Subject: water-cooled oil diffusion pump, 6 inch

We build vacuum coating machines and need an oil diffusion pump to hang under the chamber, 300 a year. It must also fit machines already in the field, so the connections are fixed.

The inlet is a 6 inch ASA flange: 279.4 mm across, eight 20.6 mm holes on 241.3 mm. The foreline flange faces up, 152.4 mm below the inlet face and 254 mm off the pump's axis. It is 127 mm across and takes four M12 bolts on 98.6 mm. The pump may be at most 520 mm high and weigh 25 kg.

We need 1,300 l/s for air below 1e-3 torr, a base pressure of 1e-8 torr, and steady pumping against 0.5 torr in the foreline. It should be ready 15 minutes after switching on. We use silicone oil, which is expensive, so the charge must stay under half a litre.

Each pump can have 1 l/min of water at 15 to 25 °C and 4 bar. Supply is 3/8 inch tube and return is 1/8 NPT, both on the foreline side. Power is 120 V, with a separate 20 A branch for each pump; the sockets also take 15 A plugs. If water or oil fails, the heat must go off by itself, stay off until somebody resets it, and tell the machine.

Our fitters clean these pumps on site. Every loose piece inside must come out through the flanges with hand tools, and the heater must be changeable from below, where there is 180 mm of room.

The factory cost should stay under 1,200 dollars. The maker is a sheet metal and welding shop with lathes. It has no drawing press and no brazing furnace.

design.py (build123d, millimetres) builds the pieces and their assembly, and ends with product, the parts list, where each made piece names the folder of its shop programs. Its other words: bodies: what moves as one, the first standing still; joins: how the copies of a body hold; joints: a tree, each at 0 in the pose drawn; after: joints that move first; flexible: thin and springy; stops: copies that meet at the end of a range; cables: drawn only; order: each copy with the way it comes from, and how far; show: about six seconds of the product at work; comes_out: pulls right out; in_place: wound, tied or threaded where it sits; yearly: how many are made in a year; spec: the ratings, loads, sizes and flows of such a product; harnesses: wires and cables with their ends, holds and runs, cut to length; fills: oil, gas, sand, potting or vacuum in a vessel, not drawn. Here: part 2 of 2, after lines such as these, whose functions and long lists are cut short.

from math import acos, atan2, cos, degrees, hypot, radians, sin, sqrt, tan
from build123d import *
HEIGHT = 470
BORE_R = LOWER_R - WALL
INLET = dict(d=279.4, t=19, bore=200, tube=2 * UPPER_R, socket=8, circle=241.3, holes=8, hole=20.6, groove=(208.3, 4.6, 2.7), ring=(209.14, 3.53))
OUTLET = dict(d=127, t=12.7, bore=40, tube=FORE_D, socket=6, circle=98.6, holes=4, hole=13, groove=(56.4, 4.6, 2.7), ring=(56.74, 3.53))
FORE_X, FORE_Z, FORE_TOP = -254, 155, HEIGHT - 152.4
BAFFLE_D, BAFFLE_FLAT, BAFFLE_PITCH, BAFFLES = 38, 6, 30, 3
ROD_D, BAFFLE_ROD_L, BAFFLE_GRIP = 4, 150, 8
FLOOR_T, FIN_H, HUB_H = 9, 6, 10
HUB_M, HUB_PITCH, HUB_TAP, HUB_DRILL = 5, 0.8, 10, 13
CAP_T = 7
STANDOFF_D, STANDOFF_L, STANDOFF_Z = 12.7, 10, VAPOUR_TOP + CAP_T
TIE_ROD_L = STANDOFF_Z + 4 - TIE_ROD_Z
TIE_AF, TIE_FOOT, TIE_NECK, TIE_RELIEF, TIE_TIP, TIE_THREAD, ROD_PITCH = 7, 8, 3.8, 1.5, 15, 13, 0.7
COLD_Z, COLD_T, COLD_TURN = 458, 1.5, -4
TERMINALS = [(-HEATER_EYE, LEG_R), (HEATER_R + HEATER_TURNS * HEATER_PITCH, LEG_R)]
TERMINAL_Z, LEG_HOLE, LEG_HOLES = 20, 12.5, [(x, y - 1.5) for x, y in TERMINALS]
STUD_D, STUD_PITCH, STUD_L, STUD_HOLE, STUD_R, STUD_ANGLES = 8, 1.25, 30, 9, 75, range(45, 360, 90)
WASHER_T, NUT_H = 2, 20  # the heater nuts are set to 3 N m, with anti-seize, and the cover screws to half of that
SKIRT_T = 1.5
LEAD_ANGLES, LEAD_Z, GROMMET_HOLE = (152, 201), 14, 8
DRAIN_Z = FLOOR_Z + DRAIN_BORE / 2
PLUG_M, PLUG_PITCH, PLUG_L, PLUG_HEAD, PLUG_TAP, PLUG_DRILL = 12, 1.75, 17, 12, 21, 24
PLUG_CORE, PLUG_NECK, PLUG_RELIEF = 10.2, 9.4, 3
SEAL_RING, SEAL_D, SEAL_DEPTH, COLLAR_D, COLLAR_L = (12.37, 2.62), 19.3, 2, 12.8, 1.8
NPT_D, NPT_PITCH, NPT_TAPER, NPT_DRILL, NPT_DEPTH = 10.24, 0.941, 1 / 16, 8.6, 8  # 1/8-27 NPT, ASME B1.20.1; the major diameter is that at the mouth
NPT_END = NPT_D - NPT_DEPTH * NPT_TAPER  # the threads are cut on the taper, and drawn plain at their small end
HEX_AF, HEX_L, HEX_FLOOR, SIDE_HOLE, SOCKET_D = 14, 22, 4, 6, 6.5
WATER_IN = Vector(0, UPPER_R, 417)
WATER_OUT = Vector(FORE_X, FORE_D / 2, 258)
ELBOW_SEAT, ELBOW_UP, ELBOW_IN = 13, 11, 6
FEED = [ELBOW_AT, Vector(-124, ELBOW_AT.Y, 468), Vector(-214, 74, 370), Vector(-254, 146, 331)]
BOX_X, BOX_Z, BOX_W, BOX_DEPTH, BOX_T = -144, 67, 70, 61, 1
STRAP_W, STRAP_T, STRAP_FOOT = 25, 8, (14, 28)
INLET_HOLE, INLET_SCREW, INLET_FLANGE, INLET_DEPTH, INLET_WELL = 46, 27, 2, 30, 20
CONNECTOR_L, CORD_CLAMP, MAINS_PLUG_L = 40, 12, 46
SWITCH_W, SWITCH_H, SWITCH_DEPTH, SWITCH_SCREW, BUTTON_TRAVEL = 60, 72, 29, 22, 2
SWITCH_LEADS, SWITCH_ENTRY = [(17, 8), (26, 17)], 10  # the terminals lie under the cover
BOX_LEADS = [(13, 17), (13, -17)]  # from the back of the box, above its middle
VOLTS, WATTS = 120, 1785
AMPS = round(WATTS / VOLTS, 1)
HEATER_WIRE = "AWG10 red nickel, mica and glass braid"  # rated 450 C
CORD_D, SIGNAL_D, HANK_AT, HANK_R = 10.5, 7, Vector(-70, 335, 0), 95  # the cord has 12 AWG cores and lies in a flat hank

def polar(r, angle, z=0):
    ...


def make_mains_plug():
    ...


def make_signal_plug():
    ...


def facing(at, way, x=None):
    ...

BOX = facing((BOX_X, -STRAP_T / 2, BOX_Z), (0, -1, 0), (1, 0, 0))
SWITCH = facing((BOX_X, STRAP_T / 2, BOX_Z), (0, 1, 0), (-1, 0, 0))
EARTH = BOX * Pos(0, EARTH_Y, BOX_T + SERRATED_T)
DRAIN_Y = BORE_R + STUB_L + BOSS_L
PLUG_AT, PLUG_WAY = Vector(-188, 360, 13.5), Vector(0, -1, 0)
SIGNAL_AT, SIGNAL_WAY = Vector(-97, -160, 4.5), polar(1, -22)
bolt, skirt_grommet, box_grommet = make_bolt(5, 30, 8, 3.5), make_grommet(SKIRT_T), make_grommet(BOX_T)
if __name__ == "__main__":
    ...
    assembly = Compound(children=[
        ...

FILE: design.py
        *[facing(polar(BORE_R + SKIRT_T, a, LEAD_Z), polar(1, a)) * skirt_grommet for a in LEAD_ANGLES],  # Skirt grommet
        *[BOX * facing((BOX_W / 2, y, z), (1, 0, 0)) * box_grommet for z, y in BOX_LEADS],  # Box grommet
        facing(PLUG_AT, PLUG_WAY, (1, 0, 0)) * make_mains_plug(),  # Mains plug-1
        facing(SIGNAL_AT, SIGNAL_WAY, SIGNAL_WAY.cross(Vector(0, 0, 1))) * make_signal_plug(),  # Signal plug-1
    ])

STEEL = "stainless steel 304"
GREEN = "#8a937b paint"
CUT_OUT = "thermal cut-out switch 120 C, manual reset, 250 V 25 A, with signal contact"


def made(name, material=STEEL, finish="stainless steel", **more):
    return {name: {"folder": name.lower().replace(" ", "_"), "material": material, "finish": finish, **more}}


def thread(male, d, pitch, start, end, x=0, y=0):
    return {"male": male, "d": d, "pitch": pitch, "from": [x, y, start], "to": [x, y, end]}


def wire_end(on, by, at, out, **more):
    return {"on": on, "by": by, "at": list(at), "out": list(out), **more}


def in_box(x, y, z):
    return list((BOX * Pos(x, y, z)).position)


def on_studs(name):
    return [f"{name}-{k + 1}" for k in range(len(STUD_ANGLES))]


def put(way, travel, *copies):
    return {"put": list(copies), "from": list(way), "travel": travel}


ABOVE, BELOW, FRONT, REAR, LEFT, RIGHT = (0, 0, 1), (0, 0, -1), (0, -1, 0), (0, 1, 0), (-1, 0, 0), (1, 0, 0)
ACROSS = polar(1, 90 + COLD_TURN)
PAINTED = ["Lower shell", "Upper shell", "Inlet flange", "Foreline cone", "Foreline neck", "Foreline riser"]
BARE = ["Foreline flange", "Skirt", "Baffle rod", "Baffle plate", "Feed tube", "Splash baffle", "Jet base", "Ejector", "Lower nozzle", "Middle stage", "Lower shield",
        "Upper skirt", "Upper shield", "Vapour bell", "Vapour tube", "Nozzle lip", "Cap spring", "Cold clamp", "Backing plate", "Crush plate", "Bottom cover"]

product = {
    "name": "Oil diffusion pump, 6 inch",
    "yearly": 300,
    "pieces": {
        **{name: made(name, finish=GREEN, inside="stainless steel")[name] for name in PAINTED},
        **{name: made(name)[name] for name in BARE},
        **{name: made(name, finish=GREEN, threads=[thread(False, NPT_END, NPT_PITCH, HEX_L, HEX_L - NPT_DEPTH)])[name] for name in ("Water port", "Outlet port")},
        **made("Snap ring", "stainless spring steel 301", flexible=True),
        **made("Drain boss", finish=GREEN, threads=[thread(False, PLUG_M, PLUG_PITCH, -SEAL_DEPTH, -PLUG_TAP)]),
        **made("Drain plug", finish=GREEN, threads=[thread(True, PLUG_M, PLUG_PITCH, -COLLAR_L - PLUG_RELIEF, -PLUG_L)]),
        **made("Boiler plate", threads=[thread(False, HUB_M, HUB_PITCH, FLOOR_T + HUB_H, FLOOR_T + HUB_H - HUB_TAP)]),
        **made("Tie rod", threads=[thread(True, HUB_M, HUB_PITCH, -TIE_FOOT, -TIE_RELIEF), thread(True, ROD_D, ROD_PITCH, TIE_ROD_L, TIE_ROD_L - TIE_THREAD)]),
        **made("Jet cap", threads=[thread(False, ROD_D, ROD_PITCH, 0, CAP_T)]),
        **made("Name bridge", finish=GREEN), **made("Rating plate", finish=GREEN),
        **made("Upper coil", "copper", GREEN), **made("Lower coil", "copper", GREEN, set=True), **made("Coil sleeve", "copper", GREEN),
        **made("Cold cap", "copper", "nickel"), **made("Cold arm", "copper", "nickel"),
        **made("Cold lug", "copper", "copper"), **made("Sensing strap", "copper", GREEN),  # masked under switch and box
        **made("Junction box", "steel DC01", GREEN), **made("Box cover", "steel DC01", GREEN),
        **made("Clamp plate", "structural steel S355", "blackened steel"),
        **made("Insulation", "ceramic fibre board", "white"),
        "Inlet O-ring": {"bought": "ORING %gx%g" % INLET["ring"], "material": "rubber FKM"},
        "Foreline O-ring": {"bought": "ORING %gx%g" % OUTLET["ring"], "material": "rubber FKM"},
        "Drain O-ring": {"bought": "ORING %gx%g" % SEAL_RING, "material": "rubber FKM"},
        "Male elbow": {"bought": "compression elbow, 3/8 tube x 1/8 NPT male, with nut and ferrule", "material": "brass", "finish": "bronze", "grams": 45,
                       "threads": [thread(True, NPT_END, NPT_PITCH, -8, -ELBOW_UP - ELBOW_IN)]},
        "Union elbow": {"bought": "compression union elbow, 3/8 tube, with nuts and ferrules", "material": "brass", "finish": "bronze", "grams": 60},
        "Index pin": {"bought": "grooved pin 4 x 8, ISO 8740, A2", "material": STEEL, "finish": "stainless steel", "grams": 1},
        "Standoff": {"bought": "steatite standoff 12.7 x 10, tapped M4", "material": "ceramic steatite", "finish": "white", "grams": 3,
                     "threads": [thread(False, ROD_D, ROD_PITCH, 0, STANDOFF_L)]},
        "Cap screw": {"bought": "vented slotted round head screw M4 x 14, A2", "material": STEEL, "finish": "stainless steel", "grams": 2, "threads": [thread(True, ROD_D, ROD_PITCH, 0, -14)]},
        "Clamp bolt": {"bought": "ISO4017 M5x30", "material": STEEL},
        "Clamp washer": {"bought": "spring lock washer M5, DIN 127 B, 5.1 x 9.2 x 1.2", "material": "stainless spring steel 301", "finish": "stainless steel", "grams": 0.4},
        "Clamp nut": {"bought": "ISO4032 M5", "material": STEEL},
        "Heater stud": {"bought": f"weld stud M{STUD_D} x {STUD_L}, ISO 13918 PT, A2", "material": STEEL, "finish": "stainless steel", "grams": 10, "threads": [thread(True, STUD_D, STUD_PITCH, 2, STUD_L)]},
        "Heater": {"bought": "tubular heating element 120 V 1785 W, flat spiral 134, nickel alloy sheath flattened to 8.5 x 6, unheated legs, M4 terminals with nuts", "material": "nickel alloy 625", "finish": "blackened steel", "grams": 330},
        "Lock washer": {"bought": "spring lock washer M8, DIN 127 B, 8.1 x 14.8 x 2", "material": "stainless spring steel 301", "finish": "stainless steel", "grams": 1.7},
        "Heater nut": {"bought": f"hexagon spacer nut M{STUD_D} x {NUT_H}, 13 across flats, A2", "material": STEEL, "finish": "stainless steel", "grams": 16,
                       "threads": [thread(False, STUD_D, STUD_PITCH, 0, NUT_H)]},
        "Cover screw": {"bought": "ISO7380 M8x10", "material": STEEL},
        "Screw M3": {"bought": "ISO7045 M3x6"}, "Nut M3": {"bought": "ISO4032 M3"},
        "Screw M4": {"bought": "ISO7045 M4x16"}, "Earth screw": {"bought": "ISO7045 M4x8"},
        "Serrated washer": {"bought": "serrated lock washer M4, DIN 6798 A, 4.3 x 8 x 0.5", "material": "stainless spring steel 301", "finish": "stainless steel", "grams": 0.15},
        "Power inlet": {"bought": "flanged locking inlet NEMA L5-20P, 125 V 20 A", "material": "PA6", "finish": GREEN, "grams": 70},
        "Cord connector": {"bought": "locking cord connector NEMA L5-20R, 125 V 20 A, with cord clamp", "material": "PA6", "finish": "zinc steel", "grams": 80},
        "Thermal switch": {"bought": CUT_OUT, "material": "steel DC01", "finish": "#c9c7bb paint", "grams": 140,
                           "threads": [thread(False, 4, 0.7, 0, 8, y=s * SWITCH_SCREW) for s in (1, -1)]},
        "Reset button": {"bought": CUT_OUT, "material": "bakelite", "finish": "black plastic", "grams": 1},
        "Skirt grommet": {"bought": "silicone grommet for an 8 mm hole, 8 x 5, 1.5 mm panel", "material": "silicone", "finish": "#a5503f rubber", "grams": 0.5, "flexible": True},
        "Box grommet": {"bought": "silicone grommet for an 8 mm hole, 8 x 5, 1 mm panel", "material": "silicone", "finish": "#a5503f rubber", "grams": 0.5, "flexible": True},
        "Mains plug": {"bought": "moulded mains plug NEMA 5-20P, 125 V 20 A", "material": "pvc", "finish": "black", "grams": 27},
        "Signal plug": {"bought": "3-way pin and socket plug housing, 5 mm pitch", "material": "PA6", "finish": "white plastic", "grams": 4},
    },
    "bodies": {"pump": [], "plug": ["Drain plug-1"], "button": ["Reset button-1"]},
    "joins": [
        # TIG seams, which melt the square edges that meet in them; the plates are tacked and the studs are welded by gun; beads are not drawn
        *[[a + "-1", b + "-1", "weld"] for a, b in [
            ("Boiler plate", "Lower shell"), ("Upper shell", "Lower shell"), ("Inlet flange", "Upper shell"), ("Skirt", "Lower shell"),
            ("Foreline cone", "Lower shell"), ("Foreline neck", "Foreline cone"), ("Foreline riser", "Foreline neck"), ("Foreline flange", "Foreline riser"),
            ("Drain boss", "Lower shell"), ("Name bridge", "Upper shell"), ("Name bridge", "Lower shell"), ("Rating plate", "Lower shell"),
            ("Ejector", "Jet base"), ("Lower nozzle", "Jet base"), ("Upper skirt", "Vapour tube"), ("Nozzle lip", "Vapour tube")]],
        *[[f"Baffle plate-{k + 1}", "Baffle rod-1", "weld"] for k in range(BAFFLES)],
        *[[stud, "Boiler plate-1", "weld"] for stud in on_studs("Heater stud")],
        # these are silver brazed by torch, not soft soldered
        *[[a, b, "solder"] for a, b in [
            ("Upper coil-1", "Upper shell-1"), ("Upper coil-1", "Lower shell-1"), ("Lower coil-1", "Lower shell-1"), ("Lower coil-1", "Foreline cone-1"),
            ("Lower coil-1", "Foreline riser-1"), ("Coil sleeve-1", "Upper coil-1"), ("Coil sleeve-1", "Lower coil-1"),
            ("Water port-1", "Upper coil-1"), ("Water port-1", "Upper shell-1"), ("Outlet port-1", "Lower coil-1"), ("Outlet port-1", "Foreline riser-1"),
            ("Cold lug-1", "Upper shell-1"), ("Cold arm-1", "Cold cap-1"), ("Sensing strap-1", "Foreline cone-1"), ("Sensing strap-1", "Boiler plate-1"),
            ("Sensing strap-1", "Lower coil-1")]],
        ["Index pin-1", "Boiler plate-1", "press"], ["Snap ring-1", "Foreline riser-1", "snap"],
        ["Feed tube-1", "Male elbow-1", "crimp"], ["Union elbow-1", "Feed tube-1", "crimp"],  # nuts and ferrules: with its nut slackened the tube swivels or comes out
        ["Inlet O-ring-1", "Inlet flange-1", "rests"], ["Foreline O-ring-1", "Foreline flange-1", "rests"],
        ["Splash baffle-1", "Boiler plate-1", "rests"], ["Vapour bell-1", "Boiler plate-1", "rests"], ["Baffle rod-1", "Foreline neck-1", "rests"],
        ["Lower shield-1", "Middle stage-1", "rests"], ["Upper shield-1", "Upper skirt-1", "rests"],
    ],
    "joints": [
        {"name": "drain", "type": "screw", "on": "pump", "moves": "plug", "at": [0, DRAIN_Y, DRAIN_Z], "axis": REAR, "pitch": PLUG_PITCH, "range": [0, 3600], "comes_out": True},
        {"name": "reset", "type": "slide", "on": "pump", "moves": "button", "at": [BOX_X, STRAP_T / 2 + SWITCH_DEPTH, BOX_Z], "axis": FRONT, "range": [0, BUTTON_TRAVEL]},
    ],
    "stops": [{"joint": "drain", "at": 0, "between": ["Drain plug-1", "Drain boss-1"]}, {"joint": "reset", "at": BUTTON_TRAVEL, "between": ["Reset button-1", "Thermal switch-1"]}],
    "order": [
        {"put": ["Boiler plate-1"]}, put(ABOVE, 20, "Index pin-1"), put(BELOW, 10, *on_studs("Heater stud")),
        put(ABOVE, 30, "Lower shell-1"), put(ABOVE, 10, "Upper shell-1"), put(ABOVE, 20, "Inlet flange-1"),
        # these seams are leak tested before the upper coil goes over them
        put(BELOW, 400, "Upper coil-1"), put(RIGHT, 20, "Water port-1"), put(ABOVE, 100, "Cold lug-1"),
        put(REAR, 60, "Drain boss-1"), put(LEFT, 40, "Foreline cone-1"), put(LEFT, 40, "Foreline neck-1"), put(ABOVE, 60, "Foreline riser-1"), put(ABOVE, 20, "Foreline flange-1"),
        # the flanges are faced and grooved and the casing is leak tested; only then is the soft lower tube wound on it, dressed down and brazed
        put(BELOW, 50, "Skirt-1"), put(FRONT, 60, "Rating plate-1"), put(REAR, 60, "Outlet port-1"),
        {"put": ["Coil sleeve-1"], "path": [[-10, 0, 0], [0, 60, 0]]}, {"put": ["Lower coil-1"], "in_place": "wound"},
        put(REAR, 60, "Name bridge-1"), {"put": ["Sensing strap-1"], "path": [[-30, 0, -0.5], [0, 150, 0]]},
        put(BELOW, 60, "Heater-1"), put(BELOW, 60, "Crush plate-1"), put(BELOW, 60, "Clamp plate-1"), put(BELOW, 40, *on_studs("Lock washer")), put(BELOW, 40, *on_studs("Heater nut")),
        put(BELOW, 40, "Insulation-1"),
        *[put(polar(1, a), 20, f"Skirt grommet-{k + 1}") for k, a in enumerate(LEAD_ANGLES)],
        {"group": "box", "steps": [{"put": ["Junction box-1"]}, put(RIGHT, 10, "Box grommet-1", "Box grommet-2")]},
        put(FRONT, 100, "@box"), put(REAR, 100, "Thermal switch-1", "Reset button-1"),
        put(FRONT, 80, "Serrated washer-1", "Serrated washer-2", "Serrated washer-3"), put(FRONT, 80, "Screw M4-1", "Screw M4-2", "Earth screw-1"),
        {"group": "cover", "steps": [{"put": ["Box cover-1"]}, put(FRONT, 40, "Power inlet-1"), put(FRONT, 15, "Screw M3-3", "Screw M3-4"), put(REAR, 70, "Nut M3-1", "Nut M3-2")]},
        put(FRONT, 100, "@cover"), put(FRONT, 80, "Screw M3-1", "Screw M3-2"),
        put(BELOW, 30, "Bottom cover-1"), put(BELOW, 30, *on_studs("Cover screw")),
        put(ABOVE, 420, "Splash baffle-1", "Vapour bell-1"), put(ABOVE, 420, "Tie rod-1"),
        {"group": "jet base", "steps": [{"put": ["Jet base-1"]}, put(LEFT, 30, "Ejector-1"), put(ABOVE, 10, "Lower nozzle-1")]},
        put(ABOVE, 420, "@jet base"), put(ABOVE, 250, "Middle stage-1"), put(ABOVE, 220, "Lower shield-1"),
        {"group": "top stage", "steps": [{"put": ["Vapour tube-1"]}, put(ABOVE, 140, "Upper skirt-1"), put(ABOVE, 30, "Nozzle lip-1")]},  # welded in a gauge, from the tube's top end
        put(ABOVE, 420, "@top stage"), put(ABOVE, 170, "Upper shield-1"), put(ABOVE, 70, "Jet cap-1"), put(ABOVE, 40, "Standoff-1"), put(ABOVE, 30, "Cap spring-1"),
        {"group": "cold cap", "steps": [{"put": ["Cold cap-1"]}, put(ABOVE, 40, "Cold arm-1"), put(-ACROSS, 20, "Cold clamp-1"), put(-ACROSS, 30, "Clamp bolt-1", "Clamp bolt-2"),
                                        put(ACROSS, 20, "Backing plate-1"), put(ACROSS, 15, "Clamp washer-1", "Clamp washer-2"), put(ACROSS, 15, "Clamp nut-1", "Clamp nut-2")]},
        put(ABOVE, 80, "@cold cap"), put(ABOVE, 30, "Cap screw-1"),
        {"group": "baffle", "steps": [{"put": ["Baffle rod-1"]}, *[put(ABOVE, 80, f"Baffle plate-{k}") for k in range(BAFFLES, 0, -1)]]},
        put(ABOVE, 190, "@baffle"), put(ABOVE, 50, "Snap ring-1"), put(ABOVE, 10, "Inlet O-ring-1", "Foreline O-ring-1"),
        put(REAR, 10, "Drain O-ring-1"), put(REAR, 20, "Drain plug-1"),
        put(REAR, 30, "Male elbow-1"), put((FEED[1] - FEED[0]).normalized(), 20, "Feed tube-1"), put((FEED[3] - FEED[2]).normalized(), 20, "Union elbow-1"),
        put(FRONT, 30, "Cord connector-1"), put(ABOVE, 20, "Mains plug-1", "Signal plug-1"),  # the connector also turns to lock
    ],
    "harnesses": [
        {"name": "Heater leads", "after": "Screw M4-2",
         "ends": {"live": wire_end("Power inlet-1", "screw", in_box(0, 13, BOX_DEPTH - INLET_DEPTH), REAR),
                  "neutral": wire_end("Power inlet-1", "screw", in_box(8, -12, BOX_DEPTH - INLET_DEPTH), REAR),
                  "earth": wire_end("Power inlet-1", "screw", in_box(-10, 10, BOX_DEPTH - INLET_DEPTH), REAR),
                  "stud": wire_end("Earth screw-1", "ring M4", EARTH.position, LEFT, row=FRONT),
                  **{name: wire_end("Thermal switch-1", "screw", (SWITCH * Pos(SWITCH_ENTRY - SWITCH_W / 2, *at)).position, RIGHT)
                     for name, at in zip(("switch in", "switch out"), SWITCH_LEADS)},
                  "inner": wire_end("Heater-1", "ring M4", (*TERMINALS[0], TERMINAL_Z), polar(1, -145), row=BELOW),
                  "outer": wire_end("Heater-1", "ring M4", (*TERMINALS[1], TERMINAL_Z), polar(1, 135), row=BELOW)},
         "runs": [["live", 120, in_box(BOX_W / 2, *BOX_LEADS[0][::-1]), [-96, -2, 84], "switch in"],
                  ["switch out", 280, [-99, 24, 80], [-102, 48, 35], polar(105, LEAD_ANGLES[0], LEAD_Z), polar(80, LEAD_ANGLES[0], LEAD_Z), [-40, 32, 13], [15, 38, 13], "outer"],
                  ["neutral", 205, in_box(BOX_W / 2, *BOX_LEADS[1][::-1]), [-96, -27, 47], [-107, -43, 29], polar(103, LEAD_ANGLES[1], LEAD_Z), polar(80, LEAD_ANGLES[1], LEAD_Z), "inner"],
                  ["earth", 75, in_box(-20, 20, 12), in_box(-29, 4, 5), "stud"]],
         "wires": [["L", "live.1", "switch in.1", HEATER_WIRE, AMPS], ["L1", "switch out.1", "outer.1", HEATER_WIRE, AMPS],
                   ["N", "neutral.1", "inner.1", HEATER_WIRE, AMPS], ["PE", "earth.1", "stud.1", "AWG14 green-yellow silicone"]]},
        # The cut-out guards the heater. The pump has no fuse: its steady 14.9 A want a 20 A branch and socket of their own
        {"name": "Mains cord",
         "ends": {"pump": wire_end("Power inlet-1", "mould", in_box(0, 0, BOX_DEPTH - INLET_WELL + CONNECTOR_L + CORD_CLAMP), (0.1, -1, -0.7), drawn="Cord connector-1"),
                  "wall": wire_end("Mains plug-1", "mould", PLUG_AT + PLUG_WAY * MAINS_PLUG_L, PLUG_WAY)},
         "runs": [["pump", 2250, [-148, -118, 44], [-158, -112, 16], [-170, -80, 5.5], [-180, -35, 5.5], [-186, 12, 14.5], [-191, 150, 5.5],
                   *[list(HANK_AT + polar(HANK_R, 180 - a, 5.5 + a / 33)) for a in range(0, 1000, 45)], [-170, 255, 26], "wall"]],
         "cables": [{"kind": "3x3.3 cable", "d": CORD_D, "from": "pump", "to": "wall",
                     "cores": [["L", "1", "1", "black", AMPS], ["N", "2", "2", "white", AMPS], ["PE", "3", "3", "green"]]}]},
        {"name": "Signal lead",
         "ends": {"switch": wire_end("Thermal switch-1", "lead", in_box(7, -SWITCH_H / 2, -17), (-0.5, 0, -1)),
                  "plug": wire_end("Signal plug-1", "mould", SIGNAL_AT, -SIGNAL_WAY)},
         "runs": [["switch", 310, [-165, 14, 4], [-192, 8, 4], [-216, -23, 4], [-210, -70, 4], [-178, -114, 4], [-139, -143, 4], "plug"]],
         "cables": [{"kind": "2x0.75 silicone cable", "d": SIGNAL_D, "from": "switch", "to": "plug", "cores": [["TRIP", "1", "1", "blue", 0.5], ["COM", "2", "2", "black", 0.5]]}]},
    ],
    "fills": [{"in": "Lower shell-1", "of": "silicone oil", "litres": 0.4}],
    "spec": {
        "mates": [["Inlet flange-1", "PCD 241.3"], ["Foreline flange-1", "PCD 98.6"], ["Outlet port-1", "NPT 1/8"]],
        "vacuum": [name + "-1" for name in [*PAINTED, "Foreline flange", "Boiler plate", "Drain boss", "Drain plug"]], "mbar": 1e-8,
        "wetted": ["Union elbow-1", "Feed tube-1", "Male elbow-1", "Water port-1", "Upper coil-1", "Coil sleeve-1", "Lower coil-1", "Outlet port-1"],
        "meets": ["water", "silicone oil"], "range_c": [15, 250], "volts": VOLTS, "watts": WATTS, "size": [None, None, HEIGHT],
        "hot": {"Heater-1": 420}, "grams": 20000,
        # the water from mouth to mouth, its two stretches (feed line, coil), and the pumped gas
        "flows": [{"of": "water", "bar": 4, "in": list(FEED[3]), "out": list(WATER_OUT + (0, HEX_L - 3, 0)), "bore": 4},
                  {"of": "water", "bar": 4, "in": list(FEED[3]), "out": list(WATER_IN + (0, SIDE_HOLE, 0)), "bore": 4},
                  {"of": "water", "bar": 4, "in": list(WATER_IN + (0, SIDE_HOLE, 0)), "out": list(WATER_OUT + (0, HEX_L - 3, 0)), "bore": 4},
                  {"of": "air", "bar": 0, "in": [60, 60, HEIGHT - 5], "out": [FORE_X + 10, 0, FORE_TOP - 3], "bore": 10}]},
    "show": [{"move": {"drain": 3600}, "seconds": 2.5}, {"move": {"drain": 0}, "seconds": 2.5}, {"move": {"reset": BUTTON_TRAVEL}, "seconds": 0.5}, {"move": {"reset": 0}, "seconds": 0.5}],
}
